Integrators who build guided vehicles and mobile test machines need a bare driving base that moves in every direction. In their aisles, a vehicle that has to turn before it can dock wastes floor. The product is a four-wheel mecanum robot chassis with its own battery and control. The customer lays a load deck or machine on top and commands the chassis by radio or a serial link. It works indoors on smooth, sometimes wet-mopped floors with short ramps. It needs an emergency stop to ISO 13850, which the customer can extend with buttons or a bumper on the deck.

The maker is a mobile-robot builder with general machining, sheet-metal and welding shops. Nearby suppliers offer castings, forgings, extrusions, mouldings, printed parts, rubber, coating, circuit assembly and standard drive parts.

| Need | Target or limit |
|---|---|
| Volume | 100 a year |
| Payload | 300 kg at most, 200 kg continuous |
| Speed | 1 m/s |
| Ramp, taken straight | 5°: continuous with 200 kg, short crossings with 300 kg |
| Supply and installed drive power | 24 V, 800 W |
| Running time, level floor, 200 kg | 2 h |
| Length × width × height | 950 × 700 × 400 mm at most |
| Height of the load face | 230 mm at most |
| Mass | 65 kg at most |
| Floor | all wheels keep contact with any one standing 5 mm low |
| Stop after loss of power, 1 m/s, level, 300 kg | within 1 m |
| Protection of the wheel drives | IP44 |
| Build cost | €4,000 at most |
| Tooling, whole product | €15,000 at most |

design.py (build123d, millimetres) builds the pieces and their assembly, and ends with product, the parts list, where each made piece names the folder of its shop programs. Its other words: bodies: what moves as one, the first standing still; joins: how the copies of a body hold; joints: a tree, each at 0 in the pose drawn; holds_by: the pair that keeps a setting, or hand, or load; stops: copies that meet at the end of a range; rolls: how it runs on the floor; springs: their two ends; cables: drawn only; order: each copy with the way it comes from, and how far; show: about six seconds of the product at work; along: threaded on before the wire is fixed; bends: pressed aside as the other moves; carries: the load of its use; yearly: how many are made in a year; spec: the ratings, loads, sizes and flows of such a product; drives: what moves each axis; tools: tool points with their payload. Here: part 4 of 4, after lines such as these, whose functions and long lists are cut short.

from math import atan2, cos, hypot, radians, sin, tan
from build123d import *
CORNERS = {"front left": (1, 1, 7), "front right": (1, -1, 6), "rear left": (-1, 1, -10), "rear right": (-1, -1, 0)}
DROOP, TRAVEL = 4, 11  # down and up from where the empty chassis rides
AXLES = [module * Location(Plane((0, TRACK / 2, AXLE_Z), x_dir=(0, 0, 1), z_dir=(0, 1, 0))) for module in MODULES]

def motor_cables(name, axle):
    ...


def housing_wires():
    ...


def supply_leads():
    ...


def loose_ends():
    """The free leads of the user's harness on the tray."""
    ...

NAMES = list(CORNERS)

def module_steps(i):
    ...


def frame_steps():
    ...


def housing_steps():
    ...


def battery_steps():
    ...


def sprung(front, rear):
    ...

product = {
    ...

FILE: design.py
    # 24 V rail: eight LiFePO4 cells (25.6 V, 20 Ah) > 40 A pack fuse in plus, protection board in minus > 30 A socket and plug > 4 mm2 lead > XT90 > 30 A main fuse; 26 A at rated torque and 1 m/s, and the controller allows 34 A for seconds.
    # Protection board: nine sense leads, from both poles and the seven links; the one from the plus pole feeds it.
    # 24 V drive rail: main fuse > contactor > distribution block > a 2.5 mm2 pair to each driver > its own 10 A fuse; 7.7 A each at rated torque and speed. The phases carry 6.4 A rated and 10.4 A peak (rms), measured by two shunts.
    # 24 V logic rail: main fuse > 2 A fuse > controller, 0.7 A. The controller makes 5 V (0.5 A) for the receiver and 3.3 V for itself; each driver makes 3.3 V (0.2 A) for itself and its sensors.
    # Each motor: its own driver, through one 6 mm cable in the hollow axle with three 1 mm2 phases, the Hall board's five lines and the encoder board's four. There are no fans.
    # Braking: under power the drivers brake into the battery (above 30 V, when it is full, into the windings) and hold the wheels. Two relays on each driver join motor and bridges only while their coils are fed; at rest their contacts short the phases.
    # That needs no supply, and halts the laden chassis from 1 m/s within 0.7 m on the level. The motors have no holding brake: switched off on 5 degrees it creeps at 0.4 m/s, so it is parked on the level.
    # Stop loop, 0.25 A: logic rail > rear stop button, through the inline connector > front stop button > deck stop, a plug of the user's harness that is linked until a load deck brings its own buttons or a bumper
    # > the contactor's coil and all eight relay coils > the controller's coil transistor, which opens on the remote control's stop key and when the radio link or a driver falls silent.
    # Drivers: two branches from the controller, each with CAN and the relay coils' pair. Receiver: the controller's serial input. User harness: the controller's RS-485 port, coiled on the tray.
    # Signal lines that run together are one strand, and the plugs on the boards and the balance leads' tags are left off
    "cables": [*[lead for name, axle in zip(NAMES, AXLES) for lead in motor_cables(name, axle)], *supply_leads(), *housing_wires(), *loose_ends()],
    "order": [*frame_steps(), *[step for i in range(len(CORNERS)) for step in module_steps(i)], *housing_steps(), *battery_steps()],
    "show": [
        {"move": {"roll": 600}, "seconds": 1.6},
        {"move": {"roll": 700} | sprung(TRAVEL, 0), "seconds": 0.5},
        {"move": {"roll": 800} | sprung(0, TRAVEL), "seconds": 0.5},
        {"move": {"roll": 900} | sprung(0, 0), "seconds": 0.5},
        {"move": {"roll": 0}, "seconds": 2},
        {"move": {"handle": 90}, "seconds": 0.6},
        {"move": {"handle": 0}, "seconds": 0.5},
    ],
    "spec": {"size": [815, 613, 330], "grams": 57000, "volts": 24, "watts": 800},
}
